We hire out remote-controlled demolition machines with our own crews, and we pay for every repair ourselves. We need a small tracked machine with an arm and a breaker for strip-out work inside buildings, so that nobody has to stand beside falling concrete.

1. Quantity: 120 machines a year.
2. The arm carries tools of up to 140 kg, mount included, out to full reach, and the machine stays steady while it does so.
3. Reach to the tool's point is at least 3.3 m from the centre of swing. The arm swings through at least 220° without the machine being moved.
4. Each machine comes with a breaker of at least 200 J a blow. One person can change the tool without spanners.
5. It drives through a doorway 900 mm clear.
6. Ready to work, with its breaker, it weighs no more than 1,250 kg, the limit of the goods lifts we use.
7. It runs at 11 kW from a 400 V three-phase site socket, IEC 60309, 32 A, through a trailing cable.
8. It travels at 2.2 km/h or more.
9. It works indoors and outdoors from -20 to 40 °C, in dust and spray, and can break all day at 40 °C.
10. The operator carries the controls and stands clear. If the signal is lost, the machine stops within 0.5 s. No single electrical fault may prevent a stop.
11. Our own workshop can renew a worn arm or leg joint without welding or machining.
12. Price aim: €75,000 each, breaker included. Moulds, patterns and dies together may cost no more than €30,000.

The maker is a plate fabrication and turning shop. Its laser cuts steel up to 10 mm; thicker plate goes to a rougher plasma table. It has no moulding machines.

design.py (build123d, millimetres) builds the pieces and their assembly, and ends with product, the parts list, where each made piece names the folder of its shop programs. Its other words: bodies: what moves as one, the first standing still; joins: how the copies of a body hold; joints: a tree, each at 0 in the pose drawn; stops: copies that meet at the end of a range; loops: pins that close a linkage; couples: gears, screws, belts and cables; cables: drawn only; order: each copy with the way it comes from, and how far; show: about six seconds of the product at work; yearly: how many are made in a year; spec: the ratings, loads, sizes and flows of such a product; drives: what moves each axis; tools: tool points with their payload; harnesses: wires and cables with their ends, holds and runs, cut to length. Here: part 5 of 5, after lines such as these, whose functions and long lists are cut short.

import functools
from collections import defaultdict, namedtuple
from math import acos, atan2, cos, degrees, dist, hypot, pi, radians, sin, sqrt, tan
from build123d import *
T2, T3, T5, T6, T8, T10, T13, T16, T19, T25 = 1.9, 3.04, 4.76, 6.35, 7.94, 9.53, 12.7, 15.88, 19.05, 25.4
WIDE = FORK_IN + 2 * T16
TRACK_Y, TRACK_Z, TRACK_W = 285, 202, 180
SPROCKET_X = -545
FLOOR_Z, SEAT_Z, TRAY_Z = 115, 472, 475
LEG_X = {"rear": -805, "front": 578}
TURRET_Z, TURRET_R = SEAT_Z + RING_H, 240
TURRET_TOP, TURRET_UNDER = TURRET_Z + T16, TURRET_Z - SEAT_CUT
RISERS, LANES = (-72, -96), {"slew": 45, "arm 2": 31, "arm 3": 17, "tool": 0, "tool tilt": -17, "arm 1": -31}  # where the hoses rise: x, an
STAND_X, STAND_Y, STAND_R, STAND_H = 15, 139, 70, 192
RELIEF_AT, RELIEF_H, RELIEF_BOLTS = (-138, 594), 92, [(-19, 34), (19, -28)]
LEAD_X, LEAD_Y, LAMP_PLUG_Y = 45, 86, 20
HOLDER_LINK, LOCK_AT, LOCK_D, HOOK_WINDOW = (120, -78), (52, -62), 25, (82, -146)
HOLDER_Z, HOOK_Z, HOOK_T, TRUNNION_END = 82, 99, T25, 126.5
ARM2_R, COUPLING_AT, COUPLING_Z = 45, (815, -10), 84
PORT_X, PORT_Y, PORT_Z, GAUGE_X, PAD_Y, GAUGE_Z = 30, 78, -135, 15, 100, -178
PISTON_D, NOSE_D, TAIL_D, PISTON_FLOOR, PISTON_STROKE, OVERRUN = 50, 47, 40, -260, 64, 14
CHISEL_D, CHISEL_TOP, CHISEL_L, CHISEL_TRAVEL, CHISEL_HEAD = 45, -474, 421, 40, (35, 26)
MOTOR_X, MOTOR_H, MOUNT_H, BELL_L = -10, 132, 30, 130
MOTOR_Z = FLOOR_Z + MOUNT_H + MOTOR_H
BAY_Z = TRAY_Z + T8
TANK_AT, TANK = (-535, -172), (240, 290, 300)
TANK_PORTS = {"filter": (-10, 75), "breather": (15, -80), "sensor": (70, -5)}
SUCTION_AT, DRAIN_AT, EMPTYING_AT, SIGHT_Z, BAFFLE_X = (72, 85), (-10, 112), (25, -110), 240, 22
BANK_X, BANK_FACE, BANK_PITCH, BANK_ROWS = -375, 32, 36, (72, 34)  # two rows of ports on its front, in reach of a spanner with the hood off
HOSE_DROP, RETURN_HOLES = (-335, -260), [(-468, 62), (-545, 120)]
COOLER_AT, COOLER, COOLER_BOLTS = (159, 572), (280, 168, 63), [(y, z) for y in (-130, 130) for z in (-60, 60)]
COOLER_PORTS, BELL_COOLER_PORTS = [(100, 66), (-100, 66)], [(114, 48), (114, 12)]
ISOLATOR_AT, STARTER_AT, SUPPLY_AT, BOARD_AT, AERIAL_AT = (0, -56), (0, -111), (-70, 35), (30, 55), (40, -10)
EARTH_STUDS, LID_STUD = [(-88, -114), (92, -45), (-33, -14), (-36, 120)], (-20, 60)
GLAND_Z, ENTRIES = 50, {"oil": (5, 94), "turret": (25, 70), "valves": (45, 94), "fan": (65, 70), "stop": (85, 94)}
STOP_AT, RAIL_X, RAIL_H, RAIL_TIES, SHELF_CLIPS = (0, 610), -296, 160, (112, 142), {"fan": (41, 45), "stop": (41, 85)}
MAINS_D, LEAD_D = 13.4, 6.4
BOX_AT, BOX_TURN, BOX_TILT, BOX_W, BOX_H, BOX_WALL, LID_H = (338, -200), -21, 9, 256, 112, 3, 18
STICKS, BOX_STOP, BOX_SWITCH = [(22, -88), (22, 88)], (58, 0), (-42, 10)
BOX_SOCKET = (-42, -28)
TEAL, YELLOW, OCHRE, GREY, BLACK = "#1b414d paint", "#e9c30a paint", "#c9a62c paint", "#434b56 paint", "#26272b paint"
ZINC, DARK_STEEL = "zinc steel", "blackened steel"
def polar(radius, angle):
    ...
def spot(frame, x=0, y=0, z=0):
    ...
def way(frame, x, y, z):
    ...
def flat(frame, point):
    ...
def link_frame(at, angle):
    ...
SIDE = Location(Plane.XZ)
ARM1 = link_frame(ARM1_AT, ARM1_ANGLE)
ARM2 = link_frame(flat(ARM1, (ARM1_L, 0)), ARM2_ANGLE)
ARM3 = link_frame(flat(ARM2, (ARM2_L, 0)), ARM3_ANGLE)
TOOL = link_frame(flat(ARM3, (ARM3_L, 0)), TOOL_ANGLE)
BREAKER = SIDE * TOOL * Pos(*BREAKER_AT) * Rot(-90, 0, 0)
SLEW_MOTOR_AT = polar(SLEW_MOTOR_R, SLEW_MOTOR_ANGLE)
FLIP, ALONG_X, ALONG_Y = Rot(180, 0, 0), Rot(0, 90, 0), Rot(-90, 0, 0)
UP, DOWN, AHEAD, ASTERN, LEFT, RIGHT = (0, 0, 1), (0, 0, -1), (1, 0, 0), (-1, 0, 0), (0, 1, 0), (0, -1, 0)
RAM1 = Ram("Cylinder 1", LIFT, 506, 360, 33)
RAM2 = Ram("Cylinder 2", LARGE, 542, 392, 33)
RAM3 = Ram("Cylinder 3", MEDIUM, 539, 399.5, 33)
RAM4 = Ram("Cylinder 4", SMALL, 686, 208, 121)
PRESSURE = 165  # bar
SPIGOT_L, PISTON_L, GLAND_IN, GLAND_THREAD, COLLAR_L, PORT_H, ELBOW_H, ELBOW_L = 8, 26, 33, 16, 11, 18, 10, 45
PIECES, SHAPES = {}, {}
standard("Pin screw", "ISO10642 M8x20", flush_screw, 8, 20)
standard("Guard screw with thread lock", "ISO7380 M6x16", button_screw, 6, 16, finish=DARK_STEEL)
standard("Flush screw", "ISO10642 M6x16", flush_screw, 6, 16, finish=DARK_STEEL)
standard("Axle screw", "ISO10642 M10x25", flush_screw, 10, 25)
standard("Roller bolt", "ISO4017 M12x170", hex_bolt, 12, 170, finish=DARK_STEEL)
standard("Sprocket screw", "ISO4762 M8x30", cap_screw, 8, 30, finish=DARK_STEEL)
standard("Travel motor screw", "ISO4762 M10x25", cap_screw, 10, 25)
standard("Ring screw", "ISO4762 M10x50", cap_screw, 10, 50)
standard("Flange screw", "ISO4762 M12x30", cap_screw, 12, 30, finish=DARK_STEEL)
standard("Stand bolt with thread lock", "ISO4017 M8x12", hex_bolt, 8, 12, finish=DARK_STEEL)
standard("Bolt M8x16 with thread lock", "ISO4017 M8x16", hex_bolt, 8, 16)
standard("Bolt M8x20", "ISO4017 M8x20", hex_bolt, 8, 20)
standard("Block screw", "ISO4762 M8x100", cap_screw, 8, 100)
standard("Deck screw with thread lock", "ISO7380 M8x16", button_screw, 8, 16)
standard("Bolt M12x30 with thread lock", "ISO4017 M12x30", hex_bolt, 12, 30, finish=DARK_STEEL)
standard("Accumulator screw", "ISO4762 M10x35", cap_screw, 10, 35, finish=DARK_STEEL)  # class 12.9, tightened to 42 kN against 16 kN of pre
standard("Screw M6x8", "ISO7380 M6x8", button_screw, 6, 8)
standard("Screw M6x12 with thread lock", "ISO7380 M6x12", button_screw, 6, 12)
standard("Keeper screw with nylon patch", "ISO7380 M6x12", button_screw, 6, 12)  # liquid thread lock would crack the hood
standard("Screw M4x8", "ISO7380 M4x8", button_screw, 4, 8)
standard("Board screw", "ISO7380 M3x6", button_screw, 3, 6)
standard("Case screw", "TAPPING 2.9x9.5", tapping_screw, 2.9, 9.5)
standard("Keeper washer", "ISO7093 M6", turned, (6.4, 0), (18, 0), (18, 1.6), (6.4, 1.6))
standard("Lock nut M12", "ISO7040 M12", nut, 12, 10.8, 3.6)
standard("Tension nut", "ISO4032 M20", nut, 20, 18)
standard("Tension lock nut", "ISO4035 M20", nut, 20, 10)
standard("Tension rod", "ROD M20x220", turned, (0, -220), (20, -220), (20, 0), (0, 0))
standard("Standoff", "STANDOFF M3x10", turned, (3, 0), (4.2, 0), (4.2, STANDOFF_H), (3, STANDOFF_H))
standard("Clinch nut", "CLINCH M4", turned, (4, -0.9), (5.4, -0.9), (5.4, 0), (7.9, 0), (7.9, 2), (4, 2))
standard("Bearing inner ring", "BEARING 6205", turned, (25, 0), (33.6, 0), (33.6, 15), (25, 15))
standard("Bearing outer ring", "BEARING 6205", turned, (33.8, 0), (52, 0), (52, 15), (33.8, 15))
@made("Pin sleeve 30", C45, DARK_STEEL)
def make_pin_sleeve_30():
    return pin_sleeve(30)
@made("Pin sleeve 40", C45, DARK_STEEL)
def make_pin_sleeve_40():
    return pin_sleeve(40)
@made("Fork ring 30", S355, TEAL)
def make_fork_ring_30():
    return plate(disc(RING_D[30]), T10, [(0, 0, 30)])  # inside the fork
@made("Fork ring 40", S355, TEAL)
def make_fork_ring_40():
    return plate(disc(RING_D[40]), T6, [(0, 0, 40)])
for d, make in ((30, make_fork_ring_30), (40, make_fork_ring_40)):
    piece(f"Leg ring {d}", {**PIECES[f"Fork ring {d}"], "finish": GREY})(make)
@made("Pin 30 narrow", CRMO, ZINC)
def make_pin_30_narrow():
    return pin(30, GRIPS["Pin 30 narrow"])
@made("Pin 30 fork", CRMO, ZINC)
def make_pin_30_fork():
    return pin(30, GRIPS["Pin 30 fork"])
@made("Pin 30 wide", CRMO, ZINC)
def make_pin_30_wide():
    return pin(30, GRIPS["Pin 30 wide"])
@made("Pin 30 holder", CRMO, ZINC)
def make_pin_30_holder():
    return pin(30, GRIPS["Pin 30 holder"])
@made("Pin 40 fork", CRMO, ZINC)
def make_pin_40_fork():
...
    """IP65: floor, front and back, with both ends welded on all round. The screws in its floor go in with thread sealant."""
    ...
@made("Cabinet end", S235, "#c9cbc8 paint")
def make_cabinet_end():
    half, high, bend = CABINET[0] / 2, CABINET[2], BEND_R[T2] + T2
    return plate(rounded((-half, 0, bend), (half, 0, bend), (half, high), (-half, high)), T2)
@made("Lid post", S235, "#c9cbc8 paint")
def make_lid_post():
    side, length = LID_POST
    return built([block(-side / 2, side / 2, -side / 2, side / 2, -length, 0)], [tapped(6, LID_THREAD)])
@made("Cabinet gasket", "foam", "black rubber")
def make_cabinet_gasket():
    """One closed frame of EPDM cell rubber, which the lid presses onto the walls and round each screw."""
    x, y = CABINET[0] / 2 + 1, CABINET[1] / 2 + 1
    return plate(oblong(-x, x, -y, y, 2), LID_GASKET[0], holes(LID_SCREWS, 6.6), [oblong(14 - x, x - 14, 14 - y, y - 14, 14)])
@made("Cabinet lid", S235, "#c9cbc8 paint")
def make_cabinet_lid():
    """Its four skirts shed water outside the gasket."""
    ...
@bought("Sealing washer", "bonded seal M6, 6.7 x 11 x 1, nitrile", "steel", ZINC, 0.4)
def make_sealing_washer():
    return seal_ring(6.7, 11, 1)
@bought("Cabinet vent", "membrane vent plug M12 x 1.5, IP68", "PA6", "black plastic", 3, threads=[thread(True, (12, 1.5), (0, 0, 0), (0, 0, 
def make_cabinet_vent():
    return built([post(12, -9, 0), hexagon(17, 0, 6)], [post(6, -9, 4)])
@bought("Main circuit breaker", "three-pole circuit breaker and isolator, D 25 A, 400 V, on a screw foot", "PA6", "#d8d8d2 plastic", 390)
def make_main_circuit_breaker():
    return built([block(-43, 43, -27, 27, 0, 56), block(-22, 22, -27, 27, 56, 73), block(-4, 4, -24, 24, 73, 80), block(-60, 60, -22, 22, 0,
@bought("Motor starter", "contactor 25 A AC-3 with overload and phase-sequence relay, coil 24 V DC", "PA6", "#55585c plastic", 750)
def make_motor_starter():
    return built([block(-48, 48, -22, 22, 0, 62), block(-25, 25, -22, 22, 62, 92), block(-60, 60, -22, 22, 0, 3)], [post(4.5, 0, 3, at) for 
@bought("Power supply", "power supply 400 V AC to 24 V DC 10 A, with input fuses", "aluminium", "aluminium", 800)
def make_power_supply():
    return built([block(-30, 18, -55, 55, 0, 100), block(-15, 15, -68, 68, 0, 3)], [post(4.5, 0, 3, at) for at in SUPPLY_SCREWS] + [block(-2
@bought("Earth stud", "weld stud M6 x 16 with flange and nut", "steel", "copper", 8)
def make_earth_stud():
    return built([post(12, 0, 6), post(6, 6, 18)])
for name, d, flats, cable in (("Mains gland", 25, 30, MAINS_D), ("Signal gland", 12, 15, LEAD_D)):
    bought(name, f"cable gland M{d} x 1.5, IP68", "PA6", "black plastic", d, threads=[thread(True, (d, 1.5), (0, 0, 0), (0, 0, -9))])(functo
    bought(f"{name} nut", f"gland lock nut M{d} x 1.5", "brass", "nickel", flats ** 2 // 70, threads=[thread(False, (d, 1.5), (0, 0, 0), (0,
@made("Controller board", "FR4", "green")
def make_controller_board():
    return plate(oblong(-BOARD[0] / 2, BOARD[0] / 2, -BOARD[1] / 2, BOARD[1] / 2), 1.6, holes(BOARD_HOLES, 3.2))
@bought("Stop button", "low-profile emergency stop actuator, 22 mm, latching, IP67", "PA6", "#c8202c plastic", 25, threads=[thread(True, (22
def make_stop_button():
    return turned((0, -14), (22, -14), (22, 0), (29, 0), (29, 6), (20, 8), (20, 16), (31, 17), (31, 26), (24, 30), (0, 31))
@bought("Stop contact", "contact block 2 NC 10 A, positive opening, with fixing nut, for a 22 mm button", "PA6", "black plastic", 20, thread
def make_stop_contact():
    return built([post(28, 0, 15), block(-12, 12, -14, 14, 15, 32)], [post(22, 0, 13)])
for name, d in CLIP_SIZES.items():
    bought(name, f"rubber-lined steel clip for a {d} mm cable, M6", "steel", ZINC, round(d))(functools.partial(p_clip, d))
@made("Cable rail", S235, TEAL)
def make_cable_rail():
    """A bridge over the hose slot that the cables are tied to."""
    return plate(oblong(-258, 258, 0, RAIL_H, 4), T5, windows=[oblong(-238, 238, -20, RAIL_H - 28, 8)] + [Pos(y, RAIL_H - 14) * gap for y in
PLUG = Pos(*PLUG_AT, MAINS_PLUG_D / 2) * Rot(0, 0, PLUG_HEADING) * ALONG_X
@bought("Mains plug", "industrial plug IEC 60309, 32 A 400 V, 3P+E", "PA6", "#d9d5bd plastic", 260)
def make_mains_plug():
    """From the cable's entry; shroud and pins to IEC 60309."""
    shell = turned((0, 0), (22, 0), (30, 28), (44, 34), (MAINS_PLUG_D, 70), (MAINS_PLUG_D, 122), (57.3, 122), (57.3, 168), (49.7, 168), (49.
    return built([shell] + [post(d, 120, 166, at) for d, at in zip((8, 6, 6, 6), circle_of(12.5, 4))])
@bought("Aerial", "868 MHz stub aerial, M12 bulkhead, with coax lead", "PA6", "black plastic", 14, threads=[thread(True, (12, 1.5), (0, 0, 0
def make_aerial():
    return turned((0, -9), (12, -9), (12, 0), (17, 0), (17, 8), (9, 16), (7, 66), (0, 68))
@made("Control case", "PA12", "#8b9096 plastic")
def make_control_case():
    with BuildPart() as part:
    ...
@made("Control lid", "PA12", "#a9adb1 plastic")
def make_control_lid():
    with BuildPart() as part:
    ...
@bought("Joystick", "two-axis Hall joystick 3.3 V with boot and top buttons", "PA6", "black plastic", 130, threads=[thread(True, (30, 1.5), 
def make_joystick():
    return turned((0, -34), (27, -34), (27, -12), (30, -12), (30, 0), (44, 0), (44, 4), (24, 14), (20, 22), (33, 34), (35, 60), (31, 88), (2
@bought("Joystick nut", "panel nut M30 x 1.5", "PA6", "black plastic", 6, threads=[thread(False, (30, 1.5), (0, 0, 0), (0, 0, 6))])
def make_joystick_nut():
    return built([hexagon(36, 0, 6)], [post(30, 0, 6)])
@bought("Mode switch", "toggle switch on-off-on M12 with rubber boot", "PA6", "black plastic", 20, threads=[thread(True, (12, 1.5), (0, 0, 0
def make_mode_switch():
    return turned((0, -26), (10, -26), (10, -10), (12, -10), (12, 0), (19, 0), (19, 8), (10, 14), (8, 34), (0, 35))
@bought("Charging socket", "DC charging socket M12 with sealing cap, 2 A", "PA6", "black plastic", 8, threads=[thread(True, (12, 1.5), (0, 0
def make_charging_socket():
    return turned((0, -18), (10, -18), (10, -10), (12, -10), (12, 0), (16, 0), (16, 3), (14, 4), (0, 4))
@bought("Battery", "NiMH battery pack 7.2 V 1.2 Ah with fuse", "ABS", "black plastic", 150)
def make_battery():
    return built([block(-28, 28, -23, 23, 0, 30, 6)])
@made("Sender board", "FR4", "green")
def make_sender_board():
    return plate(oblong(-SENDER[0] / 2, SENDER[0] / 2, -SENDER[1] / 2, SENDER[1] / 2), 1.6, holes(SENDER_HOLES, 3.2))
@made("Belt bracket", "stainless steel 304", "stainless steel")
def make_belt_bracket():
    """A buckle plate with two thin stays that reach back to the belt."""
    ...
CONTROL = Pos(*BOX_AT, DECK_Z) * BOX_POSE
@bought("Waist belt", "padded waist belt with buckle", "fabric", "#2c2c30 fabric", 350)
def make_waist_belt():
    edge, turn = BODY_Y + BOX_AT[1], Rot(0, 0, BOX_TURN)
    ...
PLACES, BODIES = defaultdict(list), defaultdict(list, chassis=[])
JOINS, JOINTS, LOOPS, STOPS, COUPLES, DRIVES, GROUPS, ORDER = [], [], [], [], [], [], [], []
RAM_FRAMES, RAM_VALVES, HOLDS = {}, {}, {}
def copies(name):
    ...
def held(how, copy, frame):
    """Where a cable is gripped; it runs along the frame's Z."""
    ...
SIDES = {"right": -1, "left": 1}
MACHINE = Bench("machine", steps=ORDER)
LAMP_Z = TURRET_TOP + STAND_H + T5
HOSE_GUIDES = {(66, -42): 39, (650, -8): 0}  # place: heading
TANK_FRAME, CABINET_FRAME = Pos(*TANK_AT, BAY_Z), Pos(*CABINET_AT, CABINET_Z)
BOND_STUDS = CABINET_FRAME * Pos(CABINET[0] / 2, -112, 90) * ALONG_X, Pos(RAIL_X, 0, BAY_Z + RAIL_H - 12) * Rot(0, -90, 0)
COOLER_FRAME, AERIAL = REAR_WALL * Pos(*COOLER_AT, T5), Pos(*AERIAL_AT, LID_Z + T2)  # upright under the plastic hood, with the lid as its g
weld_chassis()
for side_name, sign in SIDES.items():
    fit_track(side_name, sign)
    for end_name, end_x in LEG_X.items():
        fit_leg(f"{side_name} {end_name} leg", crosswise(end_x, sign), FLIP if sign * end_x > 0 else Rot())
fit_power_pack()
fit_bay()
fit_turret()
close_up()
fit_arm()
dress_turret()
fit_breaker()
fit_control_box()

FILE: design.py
# ---------------------------------------------------------------- Hydraulic hoses

HOSES = []  # hoses and steel pipes are lines from port to port, without spiral wrap or their unions at pump, motors and valve blocks
DN6, DN12, DN32 = 13, 20, 41  # outside diameters
TOOL_LINES = [SIDE * ARM2 * Pos(*COUPLING_AT, right * COUPLING_Z) for right in (1, -1)]
LINKS = {"chassis": SIDE, "turret": SIDE, "arm 1": SIDE * ARM1, "arm 2": SIDE * ARM2, "arm 3": SIDE * ARM3, "tool": SIDE * TOOL}


def on(body, *points):
    """Points on a link, as (along, across, to the right)."""
    frame = LINKS.get(body) or RAM_FRAMES[body.removesuffix(" barrel")]
    return [(body, Vector(spot(frame, *point))) for point in points]


def hose(d, start, stations, end, finish="black rubber"):
    """From port to port, each (body, frame with Z pointing out), through the stations."""
    points = [start[1].position, *(point for _, point in stations), end[1].position]
    through = [[start[0], spot(start[1]), way(start[1], *UP)]]
    for (body, point), before, after in zip(stations, points, points[2:]):
        into, out = point - before, after - point
        through.append([body, tuple(point), tuple((into + out).normalized())])
    HOSES.append({"d": d, "finish": finish, "through": through + [[end[0], spot(end[1]), way(end[1], *DOWN)]]})


def valve_port(section, row):
    return "chassis", Pos(BANK_X + BANK_FACE, section_y(section), BAY_Z + BANK_ROWS[row]) * ALONG_X


def down_the_slot(section, row):
    """From a port of the valve bank into the tub. The legs' hoses come in from the ends of the bank, between the others."""
    y = section_y(section)
    inboard = {"rear": 66, "front": 54}[section.split()[1]] if "leg" in section else 6 * ("track" in section)
    return on("chassis", ((-274, -300)[row], TRAY_Z - 2, (inboard if y > 0 else -inboard) - y))


def ram_port(axis, which):
    return f"{axis} barrel", RAM_VALVES[axis][which] * Pos(ELBOW_L, 0, ELBOW_H) * ALONG_X


def pilot_lines(axis, side):
    """Two pipes along the barrel: pressure at either port opens the load-holding valve on the other."""
    body, (near, far) = f"{axis} barrel", RAM_VALVES[axis]
    for z, lane, low in ((4, 10, 3 - PORT_H), (15, 17, 1 - PORT_H)):
        stations = [(body, Vector(spot(valve, run, side * lane, low))) for valve, run in ((near, -58), (near, -95), (far, 105), (far, 68))]
        first = side
        if way(near, *UP) != way(far, *UP):  # round the barrel, to a valve on its other side
            first, radius = -side, RAM2.tube.outside / 2 + 4
            stations[:2] = on(body, *[(x + 2 * lane, *polar(radius, -side * (angle - 1.2 * lane))) for x, angle in ((68, 162), (140, 156), (190, 128), (240, 88), (285, 50))])
        hose(5, (body, near * Pos(-13, first * 11.5, z) * Rot(0, -90, 0)), stations, (body, far * Pos(13, side * 11.5, z) * ALONG_X), TEAL)


def up_the_ring(section, row):
    """Down in a bight beside the pump, and up through the slewing ring. The bight pays out the 170 that the slew takes at each end, and what the first arm takes."""
    right, riser = LANES[section], RISERS[row]
    lane, low, half = {"slew": (136, 255, 50), "arm 2": (136, 205, 64), "arm 3": (104, 190, 60), "tool": (82, 190, 62), "tool tilt": (-104, 190, 60), "arm 1": (-136, 205, 60)}[section]
    lane = lane * (1 - 2 * row) if section == "tool" else lane + (15 if lane > 0 else -15) * row
    bight = [(-246 - half, low + 75, lane), (-246, low, lane), (-246 + half, low + 65, lane), (-156 - 14 * row, 385 + 6 * row, 0.8 * lane if section == "tool" else (right + lane) / 2)]
    bight[:0] = [(-290 - 16 * row, 375, 0.95 * lane)] * (section == "tool")
    return down_the_slot(section, row) + on("chassis", *bight) + on("turret", (riser - 9, 466, right), (riser, TURRET_UNDER - 6, right), (riser, TURRET_TOP, right), (riser, 570, right))


def lay_carrier_hoses():
    pump_x = MOTOR_X - BELL_L - 190
    inlet, outlet, leak = (("chassis", Pos(pump_x, y, MOTOR_Z + z) * Rot(0, -90, 0)) for y, z in ((-28, 10), (30, 25), (-2, 52)))
    hose(DN32, ("chassis", TANK_FRAME * Pos(*SUCTION_AT, -TANK_BOSS_H - 40) * FLIP), [], inlet)
    hose(DN12, outlet, on("chassis", (-392, 345, -62), (-330, 412, -98)) + down_the_slot("pump", 0), valve_port("pump", 0))
    hose(DN6, ("chassis", Pos(pump_x + 5, 12, MOTOR_Z + 84) * Rot(0, -90, 0)), on("chassis", (-368, 395, -36), (-330, 438, -88)) + down_the_slot("pump", 1), valve_port("pump", 1))  # load signal
    hose(DN12, leak, on("chassis", (-450, 338, 8)), ("chassis", TANK_FRAME * Pos(*DRAIN_AT, -TANK_BOSS_H - 40) * FLIP))
    hot, between = (("chassis", Pos(MOTOR_X, 0, MOTOR_Z) * ALONG_X * Pos(*at, -145) * FLIP) for at in BELL_COOLER_PORTS)
    warm, cool = (("chassis", COOLER_FRAME * Pos(*at, COOLER[2] + 22)) for at in COOLER_PORTS)
    down, up = ((x, TRAY_Z, -y) for x, y in RETURN_HOLES)
    hose(DN12, ("chassis", Pos(BANK_X - BANK_FACE, section_y("pump"), BAY_Z + 70) * Rot(0, -90, 0)), on("chassis", down, (-445, 290, -52), (-350, 168, -48)), hot)
    hose(DN12, between, on("chassis", (-370, 166, -12), (-468, 262, -18), (-530, 400, -62), up, (-520, 560, -195), (-548, 630, -246)), warm)
    filter_port = TANK_FRAME * Pos(*TANK_PORTS["filter"], TANK[2] + TANK_BOSS_H + 35) * Pos(0, 56) * ALONG_Y
    hose(DN12, cool, on("chassis", (-545, 605, -62), (-490, 615, -20), (-470, 690, 0), (-480, 760, 4), (-510, 822, 0)), ("chassis", filter_port))
    for name, side in SIDES.items():
        for row in (0, 1):
            run = down_the_slot(f"{name} track", row) + on("chassis", (-350, 392 + 26 * row, -side * 128), (-435, 352 + 26 * row, -side * 132), (-500 - 30 * row, 312 + 18 * row, -side * 95))
            hose(DN6, valve_port(f"{name} track", row), run, ("chassis", Pos(SPROCKET_X + 18 - 36 * row, side * 58, TRACK_Z + 38)))
            for end, x in LEG_X.items():
                leg, ahead = f"{name} {end} leg", 1 if x > 0 else -1
                level, lane = (428 - 16 * row, 126) if x > 0 else (402 + 22 * row, 152)
                run = on("chassis", (-287 + ahead * 75, level, -side * lane), (x - ahead * 270, level, -side * lane), (x - ahead * 150, 400, -side * (55 - 25 * row)), (x - ahead * 60, 388, -side * (50 - 30 * row)))
                past = -ahead * side * 36  # the far port's hose runs beside the near port
                beside = on(f"{leg} barrel", (-25, 52, -past), (60, 42, -past), (150, 39, -past), (215, 50, -0.7 * past)) * row
                hose(DN6, valve_port(leg, row), down_the_slot(leg, row) + run + beside, ram_port(leg, row))
        for end, x in LEG_X.items():
            pilot_lines(f"{name} {end} leg", -side if x > 0 else side)


def along_the_arm(right, lane):
    """Out between the turret's cheeks, up the first arm and round the elbow, where the tool hose goes through its guide and the others lie beside it."""
    elbow, _ = HOSE_GUIDES.items()
    return (on("turret", (-72 + lane, 690, right * (36 + lane / 3)), (-62 + lane, 790, right * 66))
            + on("arm 1", (225, 30 - lane, right * 76), (305, 66 - lane, right * 80), (390, 76 - lane, right * 82), (505, 30 - lane, right * 84))
            + on("arm 2", (*flat(link_frame(*elbow), (0, lane and -13 - lane)), right * COUPLING_Z), (150, -8 - lane, right * COUPLING_Z)))


def lay_arm_hoses():
    valve = SIDE * Pos(*RELIEF_AT, WIDE / 2)
    brake = Pos(0, BRAKE_PIPE_Y - STAND_Y, TURRET_TOP + PIPE_Z[0])  # this pipe releases the slew motor's brake
    hose(6, ("turret", Pos(RELIEF_AT[0] + 29, 0) * brake * ALONG_X), [], ("turret", Pos(SLEW_MOTOR_AT[0] - 38.5, 0) * brake * Rot(0, -90, 0)), DARK_STEEL)
    for row, z in enumerate(PIPE_Z):
        rise = up_the_ring("slew", row)[:-1] + on("turret", (-96 - 16 * row, 590 - 20 * row, 42 - 2 * row), (-155, 600 - 22 * row, 22), (-212 + 10 * row, 606 - 28 * row, 70))
        hose(DN6, valve_port("slew", row), rise, ("turret", valve * Pos(-29, 14 - 30 * row, 55) * Rot(0, -90, 0)))
        pipe = Pos(0, 18 - STAND_Y, TURRET_TOP + z)
        hose(12, ("turret", Pos(RELIEF_AT[0] + 29, 0) * pipe * ALONG_X), [], ("turret", Pos(SLEW_MOTOR_AT[0] - 41, 0) * pipe * Rot(0, -90, 0)), DARK_STEEL)

        out = 16 * row
        loop = on("turret", (-72, 690, 22 - out), (-82, 778, 62 - out), (-86 - out, 868, 102), (-28 - out, 925 + out, 104), (40, 938 + out, 100), (104 + out, 910 + out, 92), (138 + out, 840, 84), (146 + out, 750, 82))
        if row:
            turn = on("turret", (186, 640, 84), (190, 580, 42))
        else:
            turn = on("turret", (170, 640, 86), (236, 584, 70)) + on("arm 2 barrel", (-34, 48, -28), (50, 70, -22), (230, 76, -14))
        hose(DN6, valve_port("arm 2", row), up_the_ring("arm 2", row) + loop + turn, ram_port("arm 2", 1 - row))
        for axis, right in (("arm 3", 1), ("tool tilt", -1)):
            lane = 18 + 14 * row
            run = up_the_ring(axis, row) + along_the_arm(right, lane) + on("arm 2", (235, -18 - lane, right * 82), (320 - 22 * row, -24 - lane, right * 84), (378 - 24 * row, -59, right * 57))
            if axis == "arm 3":
                run += on("arm 2", (392, -48, 12)) if row == 0 else on("arm 2", (368, -56, 28), (408, -28, 24), (470, -16, 25), (620, -10, 18), (760, -20, 4))
            else:
                z = -22 - 16 * row
                run += on("arm 2", (410 - 30 * row, -53, -26), (448 - 30 * row, -22, -16), (510, 8, z), (1060, 12, TILT_HOSES_Z[row])) + on("arm 3", (-32, 36, z * 0.8), (22, 46, z * 0.8 * row))
                run += on("tool tilt barrel", (110, 54, 28), (200, 52, 26)) * row
            hose(DN6, valve_port(axis, row), run, ram_port(axis, row))

        rise = on("turret", (-95 - out, 640, -16 - out), (-155, 678, -2 * out))
        beside = on("arm 1 barrel", (10, 66, -32), (90, 58, -30), (260, 58, -10)) * row
        hose(DN6, valve_port("arm 1", row), up_the_ring("arm 1", row) + rise + beside, ram_port("arm 1", row))

    for axis, side in (("arm 1", 1), ("arm 2", 1), ("arm 3", -1), ("tool tilt", -1)):
        pilot_lines(axis, side)

    for row, right in enumerate((1, -1)):
        guides = on("arm 2", (235, -4, right * COUPLING_Z), (*max(HOSE_GUIDES), right * COUPLING_Z))
        coupling = TOOL_LINES[row]
        hose(DN12, valve_port("tool", row), up_the_ring("tool", row) + along_the_arm(right, 0) + guides, ("arm 2", coupling * Pos(HOSE_NUT_X - 68, 0) * Rot(0, -90, 0)))
        if right > 0:
            loop = on("arm 3", (20, -48, 98), (200, -66, 118), (445, -215, 142)) + on("tool", (-245, -282, 172), (-100, -345, 190), (15, -312, 194), (60, -236, 186), (72, -172, 170), (79, -144, 136), (*HOOK_WINDOW, HOOK_Z + HOOK_T / 3), (87, -182, PORT_Y))
        else:
            loop = on("arm 3", (20, -30, -90), (200, 70, -88), (360, 245, -86), (607, 358, -88), (800, 325, -100)) + on("tool", (205, 70, -140), (160, -55, -160), (96, -134, -150), (*HOOK_WINDOW, -HOOK_Z - HOOK_T / 3), (87, -182, -PORT_Y))
        hose(DN12, ("arm 2", coupling * Pos(T5 + 205, 0) * ALONG_X), loop, ("tool", BREAKER * Pos(PORT_X, -right * PORT_Y, PORT_SEAT + 60)))


lay_carrier_hoses()
lay_arm_hoses()

# ---------------------------------------------------------------- Wiring

HARNESSES = []
ISOLATOR, STARTER, SUPPLY = (CABINET_FRAME * Pos(*at, T2) for at in (ISOLATOR_AT, STARTER_AT, SUPPLY_AT))
PHASES, MOTOR_AMPS = [("L1", "brown"), ("L2", "black"), ("L3", "grey")], 21
RAIL_Z = BAY_Z + RAIL_H - 14
HOLDS["motor tie"] = held("tie", "Cable rail-1", Pos(RAIL_X - MAINS_D / 2 - 0.3, RAIL_TIES[0], RAIL_Z))
HOLDS["turret tie"] = held("tie", "Cable rail-1", Pos(RAIL_X - LEAD_D / 2 - 0.3, RAIL_TIES[1], RAIL_Z))
HOLDS["bridge"] = held("tie", "Turret pan-1", Pos(0, 0, TURRET_UNDER - T3 - LEAD_D / 2 - 0.3) * ALONG_X)  # the lead comes to the axis from the front, where the hoses never sweep
HOLDS["bridge"]["after"], HOLDS["support"]["after"] = "@turret", HOLDS["support"]["by"]
HOLDS["fork"] = {"at": (-24, 0, TURRET_UNDER - 9), "along": ASTERN}
HOLDS["branch"] = {"at": (LEAD_X - 10, -LEAD_Y, 610), "along": UP}


def terminal(copy, by, frame, **more):
    """Z is the way out, and the row of pins lies along Y."""
    return {"on": copy, "by": by, "at": spot(frame), "out": way(frame, *UP), "row": way(frame, *LEFT), **more}


def earth(k, out):
    return {"on": f"Earth stud-{k + 2}", "by": "ring M6", "at": spot(CABINET_FRAME, *EARTH_STUDS[k], T2 + 6), "out": out, "row": UP}


def controller(ref):
    return {"board": "Controller board-1", "ref": ref, "fitted_in_place": True, "keyed": f"coding pin and label {ref}"}


def harness(name, after, ends, runs, **conductors):
    stations = [station for run in runs for station in (run["via"] if isinstance(run, dict) else run)]
    HARNESSES.append({"name": name, "ends": ends, "holds": {label: hold for label, hold in HOLDS.items() if label in stations}, "runs": runs, **conductors, **({"after": after} if after else {})})


def lead(name, after, first, second, via, cores, cable=None, size=None):
    """Pin to pin between two ends, as a jacketed cable or as twisted wires; cores are (net, colour, amps)."""
    run = ["a", *via, "b"]
    if cable:
        cores = [[net, str(pin), str(pin), colour, amps] for pin, (net, colour, amps) in enumerate(cores, 1)]
        harness(name, after, {"a": first, "b": second}, [run], cables=[{"kind": cable, "d": LEAD_D, "from": "a", "to": "b", "cores": cores}])
    else:
        wires = [[net, f"a.{pin}", f"b.{pin}", f"{size} {colour}", amps] for pin, (net, colour, amps) in enumerate(cores, 1)]
        harness(name, after, {"a": first, "b": second}, [{"via": run, "cover": "twisted"} if len(wires) > 1 else run], wires=wires)


def poles(frame, side):
    """The three main terminals at one end of the circuit breaker or the starter."""
    copy, reach, pitch = ("Main circuit breaker-1", 43, 18) if frame is ISOLATOR else ("Motor starter-1", 48, 11)
    return terminal(copy, "ferrule", frame * Pos(side * reach, 0, GLAND_Z - T2) * Rot(0, 90 * side, 0), pitch=pitch)


def power_cable(name, after, far, via, device, side, nets):
    """Four cores, stripped inside the cabinet: three to the device, and the earth to a stud of its own."""
    ends = {"far": far, "strip": {"by": "strip", "at": spot(device, side * 98, 0, GLAND_Z - T2), "along": (-side, 0, 0)}, "pe": earth((side + 1) // 2, (0, -side, 0)), "poles": poles(device, side)}
    cores = [[net, str(pin), str(pin), colour, MOTOR_AMPS] for pin, (net, (_, colour)) in enumerate(zip(nets, PHASES), 1)]
    harness(name, after, ends, [["far", *via, "strip"], ["strip", 47 if side > 0 else 54, "poles"], ["strip", 105, spot(device, side * 68, side * 8, 24), "pe"]],
            cables=[{"kind": "4x4 rubber cable", "d": MAINS_D, "from": "far", "to": "strip", "cores": cores + [["PE", "4", "4", "green-yellow", 0]]}],
            wires=[[net, f"strip.{pin}", f"poles.{pin}", f"4 mm2 {colour} 600 V", amps] for net, pin, _, colour, amps in cores] + [["PE", "strip.4", "pe.1", "4 mm2 green-yellow"]])

def wire_machine():
    open_bay = "Screw M6x8-1"
    trailing = [2150, (-1050, -900, 8), (-1095, -520, 8), (-1064, -300, 186), (-965, -220, 500), (-918, -150, 763), (-875, -80, 942), (-795, -40, 1028), (-705, -5, 1062), "support"]
    power_cable("Mains", open_bay, terminal("Mains plug-1", "screw", PLUG * FLIP, drawn="Mains plug-1", after="Mains plug-1"),
                [*trailing, 375, (-700, 50, 890), (-750, 95, 800), "mains gland", 22], ISOLATOR, -1, ["L1", "L2", "L3"])
    power_cable("Motor", open_bay, terminal("Electric motor-1", "lead", Pos(MOTOR_X + 195, 55, MOTOR_Z + 145) * ALONG_Y),
                [180, "front wall", 215, "rear wall", 350, (-298, 118, 480), "motor tie", 198, "motor gland", 22], STARTER, 1, ["U", "V", "W"])
    over = [spot(ISOLATOR, *at) for at in ((76, -4, 72), (45, -14, 98), (-45, -14, 98), (-80, -42, 78))]
    harness("Starter feed", open_bay, {"a": poles(ISOLATOR, 1), "b": poles(STARTER, -1)}, [["a", 285, *over, "b"]],
            wires=[[f"T{pin}", f"a.{pin}", f"b.{pin}", f"4 mm2 {colour} 600 V", MOTOR_AMPS] for pin, (_, colour) in enumerate(PHASES, 1)])
    ends = {"tap": terminal("Main circuit breaker-1", "ferrule", ISOLATOR * Pos(10, 27, 64) * ALONG_Y, pitch=8), "psu": terminal("Power supply-1", "ferrule", SUPPLY * Pos(18, -35, 78) * ALONG_X, pitch=7.5), "pe": earth(2, LEFT)}
    harness("Control supply", open_bay, ends, [["tap", 75, "psu"], ["pe", 120, spot(SUPPLY, 50, -5, 45), "psu"]],
            wires=[[f"T{pin}", f"tap.{pin}", f"psu.{pin}", f"1.5 mm2 {colour} 600 V", 1] for pin, (_, colour) in enumerate(PHASES[:2], 1)] + [["PE", "pe.1", "psu.3", "1.5 mm2 green-yellow"]])
    bond = {end: {"on": f"Earth stud-{k}", "by": "ring M6", "at": spot(stud, 0, 0, 6), "out": out, "row": way(stud, *UP)} for end, k, stud, out in zip("ab", (len(EARTH_STUDS) + 2, 1), BOND_STUDS, (RIGHT, UP))}
    lead("Earth strap", open_bay, *bond.values(), [220], [("PE", "green-yellow flex", 0)], size="6 mm2")
    lid = {"on": f"Earth stud-{len(EARTH_STUDS) + 3}", "by": "ring M6", "at": spot(CABINET_FRAME, *LID_STUD, LID_Z - 6), "out": RIGHT, "row": DOWN}
    lead("Lid earth", open_bay, earth(3, RIGHT), lid, [200], [("PE", "green-yellow flex", 0)], size="4 mm2")
    lead("24 V", open_bay, controller("J1"), terminal("Power supply-1", "ferrule", SUPPLY * Pos(18, 40, 78) * ALONG_X, pitch=7.5), [80], [("+24V", "red", 9), ("GND", "blue", 9)], size="1.5 mm2")
    lead("Contactor", open_bay, controller("J2"), terminal("Motor starter-1", "ferrule", STARTER * Pos(25, 8, 78) * ALONG_X, pitch=8), [270, spot(STARTER, 90, 25, 90), spot(ISOLATOR, 88, 35, 85)], [("SAFE", "red", 0.3), ("COIL", "white", 0.3)], size="0.75 mm2")
    harness("Aerial", open_bay, {"a": {**controller("J8"), "exit": RIGHT}, "b": terminal("Aerial-1", "lead", CABINET_FRAME * AERIAL * Pos(0, 0, -9) * FLIP)},
            [["a", 190, spot(ISOLATOR, 20, 45, 60), "b"]], cables=[{"kind": "coax", "d": 1.4, "from": "a", "to": "b"}])
    lead("Oil sensor", open_bay, controller("J3"), terminal("Oil sensor-1", "lead", TANK_FRAME * Pos(*TANK_PORTS["sensor"], TANK[2] + TANK_BOSS_H + 16) * Pos(9, 0) * ALONG_X),
         [105, "oil gland", 440, (-350, 110, 800), (-380, -120, 808)], [("TEMP", "white", 0.01), ("LEVEL", "brown", 0.01), ("GND", "blue", 0.01)], "3x0.75 cable")
    lead("Valve bank", open_bay, controller("J5"), terminal("Valve bank-1", "M12 4", Pos(BANK_X + 18, 135, BAY_Z + 134)), [105, "valves gland", 200],
         [("SAFE", "brown", 3), ("CANH", "white", 0.05), ("GND", "blue", 3), ("CANL", "black", 0.05)], "4x0.75 twisted pair cable")
    lead("Fan", open_bay, controller("J6"), terminal("Oil cooler-1", "Deutsch 2", COOLER_FRAME * Pos(0, 0, COOLER[2] + 32)),
         [83, "fan gland", 225, (-358, 222, 725), "fan clip", 170], [("AUX", "brown", 2.5), ("FAN", "blue", 2.5)], "2x0.75 cable")
    lead("Stop button", open_bay, controller("J7"), terminal("Stop contact-1", "ferrule", REAR_WALL * Pos(*STOP_AT, T5 + 32), pitch=7),
         [105, "stop gland", 265, (-345, 245, 735), "stop clip", 395, (-530, 170, 665), (-540, 30, 630)],
         [("STOP_OUT", "brown", 4), ("STOP_IN", "black", 4), ("STOP_LOW", "white", 0.1), ("GND", "blue", 0.1)], "4x0.75 cable")

    coil = SIDE * Pos(*RELIEF_AT, WIDE / 2) * Pos(3, 94, 62) * Rot(0, 135, 0) * Pos(0, 0, 18)
    ends = {"a": controller("J4"), "brake": terminal("Slew valve-1", "Deutsch 2", coil, after="Slew valve-1", fitted_in_place=True)}
    runs = [["a", 85, "turret gland", 215, "turret tie", 265, (-287, 142, 490), (-245, 142, 448), "rear seat", 218, "side seat", 124, "front seat", 205, (105, 30, 460), (55, 0, 490), "bridge", 25, "fork"],
            ["branch", 225, (-20, -78, 685), (-55, -77, 700), "brake"]]
    wires = [["BRAKE_IN", "a.3", "brake.1", "0.5 mm2 red flex", 0.8], ["BRAKE", "a.4", "brake.2", "0.5 mm2 white flex", 0.8]]
    for k, (name, side) in enumerate(SIDES.items(), 1):
        ends[name] = terminal(f"Work lamp-{k}", "Deutsch 2", Pos(STAND_X, side * (STAND_Y - LAMP_PLUG_Y), LAMP_Z + 34) * FLIP, fitted_in_place=True)
        runs.append(["fork", 245 if side < 0 else 390, (-42, side * 30, TURRET_UNDER - 14), (0, side * 74, TURRET_UNDER - 18), (LEAD_X, side * LEAD_Y, TURRET_Z + 8), *["branch", 165] * (side < 0), (STAND_X, side * (STAND_Y - 44), LAMP_Z - 24), name])
        wires += [["AUX", "a.1", f"{name}.1", "0.5 mm2 brown flex", 0.75], ["LAMPS", "a.2", f"{name}.2", "0.5 mm2 blue flex", 0.75]]
    harness("Turret", open_bay, ends, [{"via": run, "cover": "braid"} for run in runs], wires=wires)


def wire_control_box():
    def to_board(name, ref, end, length, nets):
        cores = [(net, colour, 0.15) for net, colour in zip(nets, ("red", "black", "white", "yellow", "green"))]
        lead(name, "Sender board-1", {"board": "Sender board-1", "ref": ref, "keyed": f"label {ref}"}, end, [length], cores, size="AWG26")

    to_board("Battery", "J1", terminal("Battery-1", "lead", CONTROL * Pos(-10, 72, -68)), 55, ["VBAT", "GND"])
    for k, at in enumerate(STICKS, 1):
        to_board(f"Joystick {k}", f"J{k + 1}", terminal(f"Joystick-{k}", "JST PH 5", CONTROL * Pos(*at, LID_H - 34) * FLIP), 120, ["+3V3", "GND", f"X{k}", f"Y{k}", f"KEY{k}"])
    to_board("Remote stop", "J4", terminal("Stop contact-2", "ferrule", CONTROL * Pos(*BOX_STOP, LID_H - BOX_WALL - 32) * FLIP, pitch=7), 110, ["STOP", "GND", "VON", "VIN"])
    to_board("Mode switch", "J5", terminal("Mode switch-1", "solder", CONTROL * Pos(*BOX_SWITCH, LID_H - 26) * FLIP, pitch=3), 120, ["VBAT", "VSW", "MODE"])
    to_board("Charging socket", "J6", terminal("Charging socket-1", "solder", CONTROL * Pos(*BOX_SOCKET, LID_H - 18) * FLIP, pitch=4), 130, ["VBAT", "GND"])


wire_machine()
wire_control_box()

if __name__ == "__main__":
    assembly = Compound(children=[
        *copies("Chassis floor"),  # Chassis floor
        *copies("Chassis side"),  # Chassis side
        *copies("End grille"),  # End grille
        *copies("Ring seat"),  # Ring seat
        *copies("Deck post"),  # Deck post
        *copies("Infill post"),  # Infill post
        *copies("Slew stop"),  # Slew stop
        *copies("Leg bracket"),  # Leg bracket
        *copies("Leg ring 30"),  # Leg ring 30
        *copies("Leg ring 40"),  # Leg ring 40
        *copies("Leg spacer"),  # Leg spacer
        *copies("Nose plate"),  # Nose plate
        *copies("Tray floor"),  # Tray floor
        *copies("Cabinet shelf"),  # Cabinet shelf
        *copies("Cable rail"),  # Cable rail
        *copies("Earth stud"),  # Earth stud
        *copies("Rear tray"),  # Rear tray
        *copies("Hoop socket"),  # Hoop socket
        *copies("Latch anchor"),  # Latch anchor
        *copies("Hood guide"),  # Hood guide
        *copies("Cable clip"),  # Cable clip
        *copies("Screw M6x12 with thread lock"),  # Screw M6x12 with thread lock
        *copies("Lead clip"),  # Lead clip
        *copies("Slew buffer"),  # Slew buffer
        *copies("Track beam"),  # Track beam
        *copies("Beam bulkhead"),  # Beam bulkhead
        *copies("Fork guide"),  # Fork guide
        *copies("Beam pad"),  # Beam pad
        *copies("Idler"),  # Idler
        *copies("Idler axle"),  # Idler axle
        *copies("Bearing inner ring"),  # Bearing inner ring
        *copies("Bearing outer ring"),  # Bearing outer ring
        *copies("Wheel seal"),  # Wheel seal
        *copies("Idler fork"),  # Idler fork
        *copies("Fork block"),  # Fork block
        *copies("Axle screw"),  # Axle screw
        *copies("Tension rod"),  # Tension rod
        *copies("Tension lock nut"),  # Tension lock nut
        *copies("Tension nut"),  # Tension nut
        *copies("Spring seat"),  # Spring seat
        *copies("Recoil spring"),  # Recoil spring
        *copies("Track roller"),  # Track roller
        *copies("Roller axle"),  # Roller axle
        *copies("Roller bolt"),  # Roller bolt
        *copies("Lock nut M12"),  # Lock nut M12
        *copies("Bolt M12x30 with thread lock"),  # Bolt M12x30 with thread lock
        *copies("Travel motor"),  # Travel motor
        *copies("Travel motor shaft"),  # Travel motor shaft
        *copies("Travel motor screw"),  # Travel motor screw
        *copies("Sprocket hub"),  # Sprocket hub
        *copies("Sprocket"),  # Sprocket
        *copies("Sprocket screw"),  # Sprocket screw
        *copies("Pin cap 30"),  # Pin cap 30
        *copies("Pin screw"),  # Pin screw
        *copies("Hub cover"),  # Hub cover
        *copies("Flush screw"),  # Flush screw
        *copies("Rubber track"),  # Rubber track
        *copies("Leg"),  # Leg
        *copies("Leg boss"),  # Leg boss
        *copies("Shoe"),  # Shoe
        *copies("Bush 40"),  # Bush 40
        *copies("Wear washer 40"),  # Wear washer 40
        *copies("Grease nipple"),  # Grease nipple
        *copies("Pin 40 fork"),  # Pin 40 fork
        *copies("Pin sleeve 40"),  # Pin sleeve 40
        *copies("Pin cap 40"),  # Pin cap 40
        *copies("Leg cylinder barrel"),  # Leg cylinder barrel
        *copies("Cylinder base 73"),  # Cylinder base 73
        *copies("Leg eye"),  # Leg eye
        *copies("Port boss"),  # Port boss
        *copies("Leg saddle"),  # Leg saddle
        *copies("Bush 30"),  # Bush 30
        *copies("Wear washer 30"),  # Wear washer 30
        *copies("Load-holding valve"),  # Load-holding valve
        *copies("Gland 73"),  # Gland 73
        *copies("Rod seal 38"),  # Rod seal 38
        *copies("Rod wiper 38"),  # Rod wiper 38
        *copies("Back-up ring 73"),  # Back-up ring 73
        *copies("Gland O-ring 73"),  # Gland O-ring 73
        *copies("Piston 73"),  # Piston 73
        *copies("Piston seal 73"),  # Piston seal 73
        *copies("Leg cylinder rod"),  # Leg cylinder rod
        *copies("Leg rod eye"),  # Leg rod eye
        *copies("Eye narrow"),  # Eye narrow
        *copies("Eye saddle"),  # Eye saddle
        *copies("Leg rod guard"),  # Leg rod guard
        *copies("Guard screw with thread lock"),  # Guard screw with thread lock
        *copies("Leg cover"),  # Leg cover
        *copies("Pin 30 fork"),  # Pin 30 fork
        *copies("Pin sleeve 30"),  # Pin sleeve 30
        *copies("Pin 30 narrow"),  # Pin 30 narrow
        *copies("Electric motor"),  # Electric motor
        *copies("Motor rotor"),  # Motor rotor
        *copies("Jaw coupling"),  # Jaw coupling
        *copies("Bell housing"),  # Bell housing
        *copies("Flange screw"),  # Flange screw
        *copies("Pump"),  # Pump
        *copies("Pump rotor"),  # Pump rotor
        *copies("Motor mount"),  # Motor mount
        *copies("Bolt M8x20"),  # Bolt M8x20
        *copies("Belly plate"),  # Belly plate
        *copies("Bolt M8x16 with thread lock"),  # Bolt M8x16 with thread lock
        *copies("Tank floor"),  # Tank floor
        *copies("Tank wall"),  # Tank wall
        *copies("Tank baffle"),  # Tank baffle
        *copies("Tank rim"),  # Tank rim
        *copies("Tank top"),  # Tank top
        *copies("Tank boss"),  # Tank boss
        *copies("Suction boss"),  # Suction boss
        *copies("Return filter"),  # Return filter
        *copies("Breather cap"),  # Breather cap
        *copies("Oil sensor"),  # Oil sensor
        *copies("Sight glass"),  # Sight glass
        *copies("Suction stud"),  # Suction stud
        *copies("Drain stud"),  # Drain stud
        *copies("Drain plug"),  # Drain plug
        *copies("Tank gasket"),  # Tank gasket
        *copies("Oil cooler"),  # Oil cooler
        *copies("Stop button"),  # Stop button
        *copies("Stop contact"),  # Stop contact
        *copies("Valve bank"),  # Valve bank
        *copies("Stand bolt with thread lock"),  # Stand bolt with thread lock
        *copies("Cabinet"),  # Cabinet
        *copies("Cabinet end"),  # Cabinet end
        *copies("Lid post"),  # Lid post
        *copies("Clinch nut"),  # Clinch nut
        *copies("Standoff"),  # Standoff
        *copies("Controller board"),  # Controller board
        *copies("Board screw"),  # Board screw
        *copies("Main circuit breaker"),  # Main circuit breaker
        *copies("Motor starter"),  # Motor starter
        *copies("Power supply"),  # Power supply
        *copies("Screw M4x8"),  # Screw M4x8
        *copies("Mains gland"),  # Mains gland
        *copies("Mains gland nut"),  # Mains gland nut
        *copies("Signal gland"),  # Signal gland
        *copies("Signal gland nut"),  # Signal gland nut
        *copies("Cabinet vent"),  # Cabinet vent
        *copies("Cabinet mount"),  # Cabinet mount
        *copies("Screw M6x8"),  # Screw M6x8
        *copies("Slew ring inner"),  # Slew ring inner
        *copies("Slew ring outer"),  # Slew ring outer
        *copies("Ring screw"),  # Ring screw
        *copies("Turret plate"),  # Turret plate
        *copies("Turret pan"),  # Turret pan
        *copies("Turret cheek"),  # Turret cheek
        *copies("Thrust ring 40"),  # Thrust ring 40
        *copies("Thrust ring 30"),  # Thrust ring 30
        *copies("Turret web"),  # Turret web
        *copies("Hose collar"),  # Hose collar
        *copies("Slew motor"),  # Slew motor
        *copies("Slew motor shaft"),  # Slew motor shaft
        *copies("Slew pinion"),  # Slew pinion
        *copies("Cabinet lid"),  # Cabinet lid
        *copies("Cabinet gasket"),  # Cabinet gasket
        *copies("Aerial"),  # Aerial
        *copies("Sealing washer"),  # Sealing washer
        *copies("Deck infill"),  # Deck infill
        *copies("Deck screw with thread lock"),  # Deck screw with thread lock
        *copies("Deck cover"),  # Deck cover
        *copies("Latch keeper"),  # Latch keeper
        *copies("Keeper washer"),  # Keeper washer
        *copies("Keeper screw with nylon patch"),  # Keeper screw with nylon patch
        *copies("Hood"),  # Hood
        *copies("Hood latch"),  # Hood latch
        *copies("Deck latch"),  # Deck latch
        *copies("Guard hoop"),  # Guard hoop
        *copies("Cable support"),  # Cable support
        *copies("Mains plug"),  # Mains plug
        *copies("Arm 1 side"),  # Arm 1 side
        *copies("Arm 1 doubler"),  # Arm 1 doubler
        *copies("Fork ring 30"),  # Fork ring 30
        *copies("Arm 1 front"),  # Arm 1 front
        *copies("Arm 1 back"),  # Arm 1 back
        *copies("Boss 40"),  # Boss 40
        *copies("Cylinder 1 barrel"),  # Cylinder 1 barrel
        *copies("Cylinder base 79"),  # Cylinder base 79
        *copies("Eye wide"),  # Eye wide
        *copies("Cylinder 1 gland"),  # Cylinder 1 gland
        *copies("Rod seal 30"),  # Rod seal 30
        *copies("Rod wiper 30"),  # Rod wiper 30
        *copies("Back-up ring 79"),  # Back-up ring 79
        *copies("Gland O-ring 79"),  # Gland O-ring 79
        *copies("Piston 79"),  # Piston 79
        *copies("Piston seal 79"),  # Piston seal 79
        *copies("Cylinder 1 rod"),  # Cylinder 1 rod
        *copies("Cylinder 1 eye"),  # Cylinder 1 eye
        *copies("Pin 30 wide"),  # Pin 30 wide
        *copies("Pin 40 wide"),  # Pin 40 wide
        *copies("Arm 2 side"),  # Arm 2 side
        *copies("Fork ring 40"),  # Fork ring 40
        *copies("Arm 2 top"),  # Arm 2 top
        *copies("Arm 2 bottom"),  # Arm 2 bottom
        *copies("Arm 2 end"),  # Arm 2 end
        *copies("Coupling guard"),  # Coupling guard
        *copies("Hose guide"),  # Hose guide
        *copies("Hose grommet"),  # Hose grommet
        *copies("Tool coupling"),  # Tool coupling
        *copies("Bulkhead nut"),  # Bulkhead nut
        *copies("Hose nut"),  # Hose nut
        *copies("Cylinder 2 barrel"),  # Cylinder 2 barrel
        *copies("Cylinder 2 rod"),  # Cylinder 2 rod
        *copies("Eye middle"),  # Eye middle
        *copies("Arm 3 side"),  # Arm 3 side
        *copies("Arm 3 top"),  # Arm 3 top
        *copies("Arm 3 bottom"),  # Arm 3 bottom
        *copies("Arm 3 back"),  # Arm 3 back
        *copies("Boss 30"),  # Boss 30
        *copies("Crest ear"),  # Crest ear
        *copies("Cylinder 3 barrel"),  # Cylinder 3 barrel
        *copies("Cylinder base 63"),  # Cylinder base 63
        *copies("Gland 63"),  # Gland 63
        *copies("Back-up ring 63"),  # Back-up ring 63
        *copies("Gland O-ring 63"),  # Gland O-ring 63
        *copies("Piston 63"),  # Piston 63
        *copies("Piston seal 63"),  # Piston seal 63
        *copies("Cylinder 3 rod"),  # Cylinder 3 rod
        *copies("Rocker"),  # Rocker
        *copies("Rocker stay"),  # Rocker stay
        *copies("Cylinder 4 barrel"),  # Cylinder 4 barrel
        *copies("Cylinder base 50"),  # Cylinder base 50
        *copies("Tilt saddle"),  # Tilt saddle
        *copies("Gland 50"),  # Gland 50
        *copies("Rod seal 28"),  # Rod seal 28
        *copies("Rod wiper 28"),  # Rod wiper 28
        *copies("Back-up ring 50"),  # Back-up ring 50
        *copies("Gland O-ring 50"),  # Gland O-ring 50
        *copies("Piston 50"),  # Piston 50
        *copies("Piston seal 50"),  # Piston seal 50
        *copies("Cylinder 4 rod"),  # Cylinder 4 rod
        *copies("Tilt rod guard"),  # Tilt rod guard
        *copies("Tilt barrel guard"),  # Tilt barrel guard
        *copies("Link plate"),  # Link plate
        *copies("Holder web"),  # Holder web
        *copies("Holder plate"),  # Holder plate
        *copies("Trunnion 40"),  # Trunnion 40
        *copies("Trunnion 30"),  # Trunnion 30
        *copies("Pin 40 holder"),  # Pin 40 holder
        *copies("Pin 30 holder"),  # Pin 30 holder
        *copies("Lamp stand"),  # Lamp stand
        *copies("Stand lid"),  # Stand lid
        *copies("Lamp guard"),  # Lamp guard
        *copies("Work lamp"),  # Work lamp
        *copies("Slew valve"),  # Slew valve
        *copies("Block screw"),  # Block screw
        *copies("Adapter base"),  # Adapter base
        *copies("Adapter hook"),  # Adapter hook
        *copies("Pin key"),  # Pin key
        *copies("Vent plug"),  # Vent plug
        *copies("Breaker body"),  # Breaker body
        *copies("Wear bush"),  # Wear bush
        *copies("Breaker seal 47"),  # Breaker seal 47
        *copies("Breaker piston"),  # Breaker piston
        *copies("Breaker plug"),  # Breaker plug
        *copies("Plug O-ring"),  # Plug O-ring
        *copies("Breaker seal 40"),  # Breaker seal 40
        *copies("Valve spool"),  # Valve spool
        *copies("Valve sleeve"),  # Valve sleeve
        *copies("Valve plug"),  # Valve plug
        *copies("Valve plug O-ring"),  # Valve plug O-ring
        *copies("Chisel"),  # Chisel
        *copies("Chisel retainer"),  # Chisel retainer
        *copies("Retainer lock pin"),  # Retainer lock pin
        *copies("Diaphragm support"),  # Diaphragm support
        *copies("Diaphragm"),  # Diaphragm
        *copies("Accumulator cover"),  # Accumulator cover
        *copies("Accumulator screw"),  # Accumulator screw
        *copies("Gas valve"),  # Gas valve
        *copies("Gauge port plug"),  # Gauge port plug
        *copies("Oil way plug 13"),  # Oil way plug 13
        *copies("Oil way plug 21"),  # Oil way plug 21
        *copies("Oil way plug 26"),  # Oil way plug 26
        *copies("Hose stud"),  # Hose stud
        *copies("Lock pin"),  # Lock pin
        *copies("R-clip"),  # R-clip
        *copies("Control lid"),  # Control lid
        *copies("Joystick"),  # Joystick
        *copies("Joystick nut"),  # Joystick nut
        *copies("Mode switch"),  # Mode switch
        *copies("Charging socket"),  # Charging socket
        *copies("Control case"),  # Control case
        *copies("Battery"),  # Battery
        *copies("Sender board"),  # Sender board
        *copies("Case screw"),  # Case screw
        *copies("Belt bracket"),  # Belt bracket
        *copies("Waist belt"),  # Waist belt
    ])

LEG_STROKES = [f"{side} {end} leg stroke" for side in SIDES for end in LEG_X]
BLOWS = [{"move": {"blow": PISTON_STROKE * lift, "chisel": 18 * lift}, "seconds": 0.12} for lift in (1, 0) * 3]

product = {
    "name": "Remote-controlled tracked demolition robot with hydraulic breaker",
    "yearly": 120,
    "pieces": PIECES,
    "bodies": dict(BODIES),
    "joins": JOINS,
    "joints": JOINTS,
    "stops": STOPS,
    "loops": LOOPS,
    "couples": COUPLES,
    "drives": DRIVES,
    "tools": [{"on": "Chisel-1", "at": spot(BREAKER, 0, 0, CHISEL_TOP - CHISEL_L), "payload_kg": 40}],  # on top of breaker and adapter: together a little over the rated 140 kg
    # 400 V three-phase, 22 A, from the 32 A plug by the Mains cable: 25 A circuit breaker, Starter feed, starter, Motor cable, pump motor;
    #   Control supply from the circuit breaker to the 24 V unit. The site's socket has the residual-current breaker.
    # +24V, 10 A, from that unit to J1 of the controller. +3V3, 0.5 A, from U4 for the logic and the radio.
    # SAFE, 24 V, 5 A fuse F1, through the stop button's first contact (J7) and the force-guided relays K1 and K2: valve bank with its CAN bus (J5),
    #   contactor coil (J2, Q2) and slew brake valve (J4, Q5). The brake valve's feed, BRAKE_IN, has contacts of its own on K1 and K2, as its lead also holds AUX.
    #   The button's second contact cuts both relay coils. The processor holds K1 (Q1), and before each start reads both relays back and finds BRAKE_IN dead; K2 (Q6) is held by a timer that only received packets keep up, and drops 0.3 s after the last.
    # AUX, 24 V, 5 A fuse F2: cooler fan (J6, Q3) and work lamps (J4, Q4). Oil level and temperature come in on J3.
    # Control box: 7.2 V battery, 0.2 A, through either side of the mode switch and one contact of the remote stop to the sender,
    #   which reads both joysticks, the mode and the stop's other contact; charged through J6.
    "cables": HOSES,
    "harnesses": HARNESSES,
    "order": GROUPS + ORDER,
    "show": [
        {"move": {"control box": 300, "right track": 180, "left track": 180, LEG_STROKES[0]: -150}, "seconds": 0.8},
        {"move": {LEG_STROKES[0]: 0}, "seconds": 0.6},
        {"move": {"slew": 35, "arm 1 stroke": 223, "arm 2 stroke": 158, "arm 3 stroke": 137, "tool tilt stroke": 32}, "seconds": 1.6},
        *BLOWS,
        {"move": {"slew": -25, "arm 1 stroke": 126, "arm 2 stroke": 180, "arm 3 stroke": 117, "tool tilt stroke": -60}, "seconds": 1.4},
        *BLOWS,
        {"move": {"slew": 0, "arm 1 stroke": 0, "arm 2 stroke": 0, "arm 3 stroke": 0, "tool tilt stroke": 0}, "seconds": 1.2},
    ],
    "spec": {
        "grams": 1050000,  # 950 kg carrier; breaker and adapter estimated at 100 kg
        "volts": 400, "watts": 11000, "use": "vehicle, outdoor", "celsius": [-20, 40],
        "flows": [{"of": "oil", "bar": PRESSURE, "in": spot(line, HOSE_NUT_X - 64), "out": spot(line, 205), "bore": 9} for line in TOOL_LINES],
        "loads": [{"in": f"{ram.name} barrel-1", "bar": PRESSURE} for ram in (RAM1, RAM3, RAM4)],
    },
}
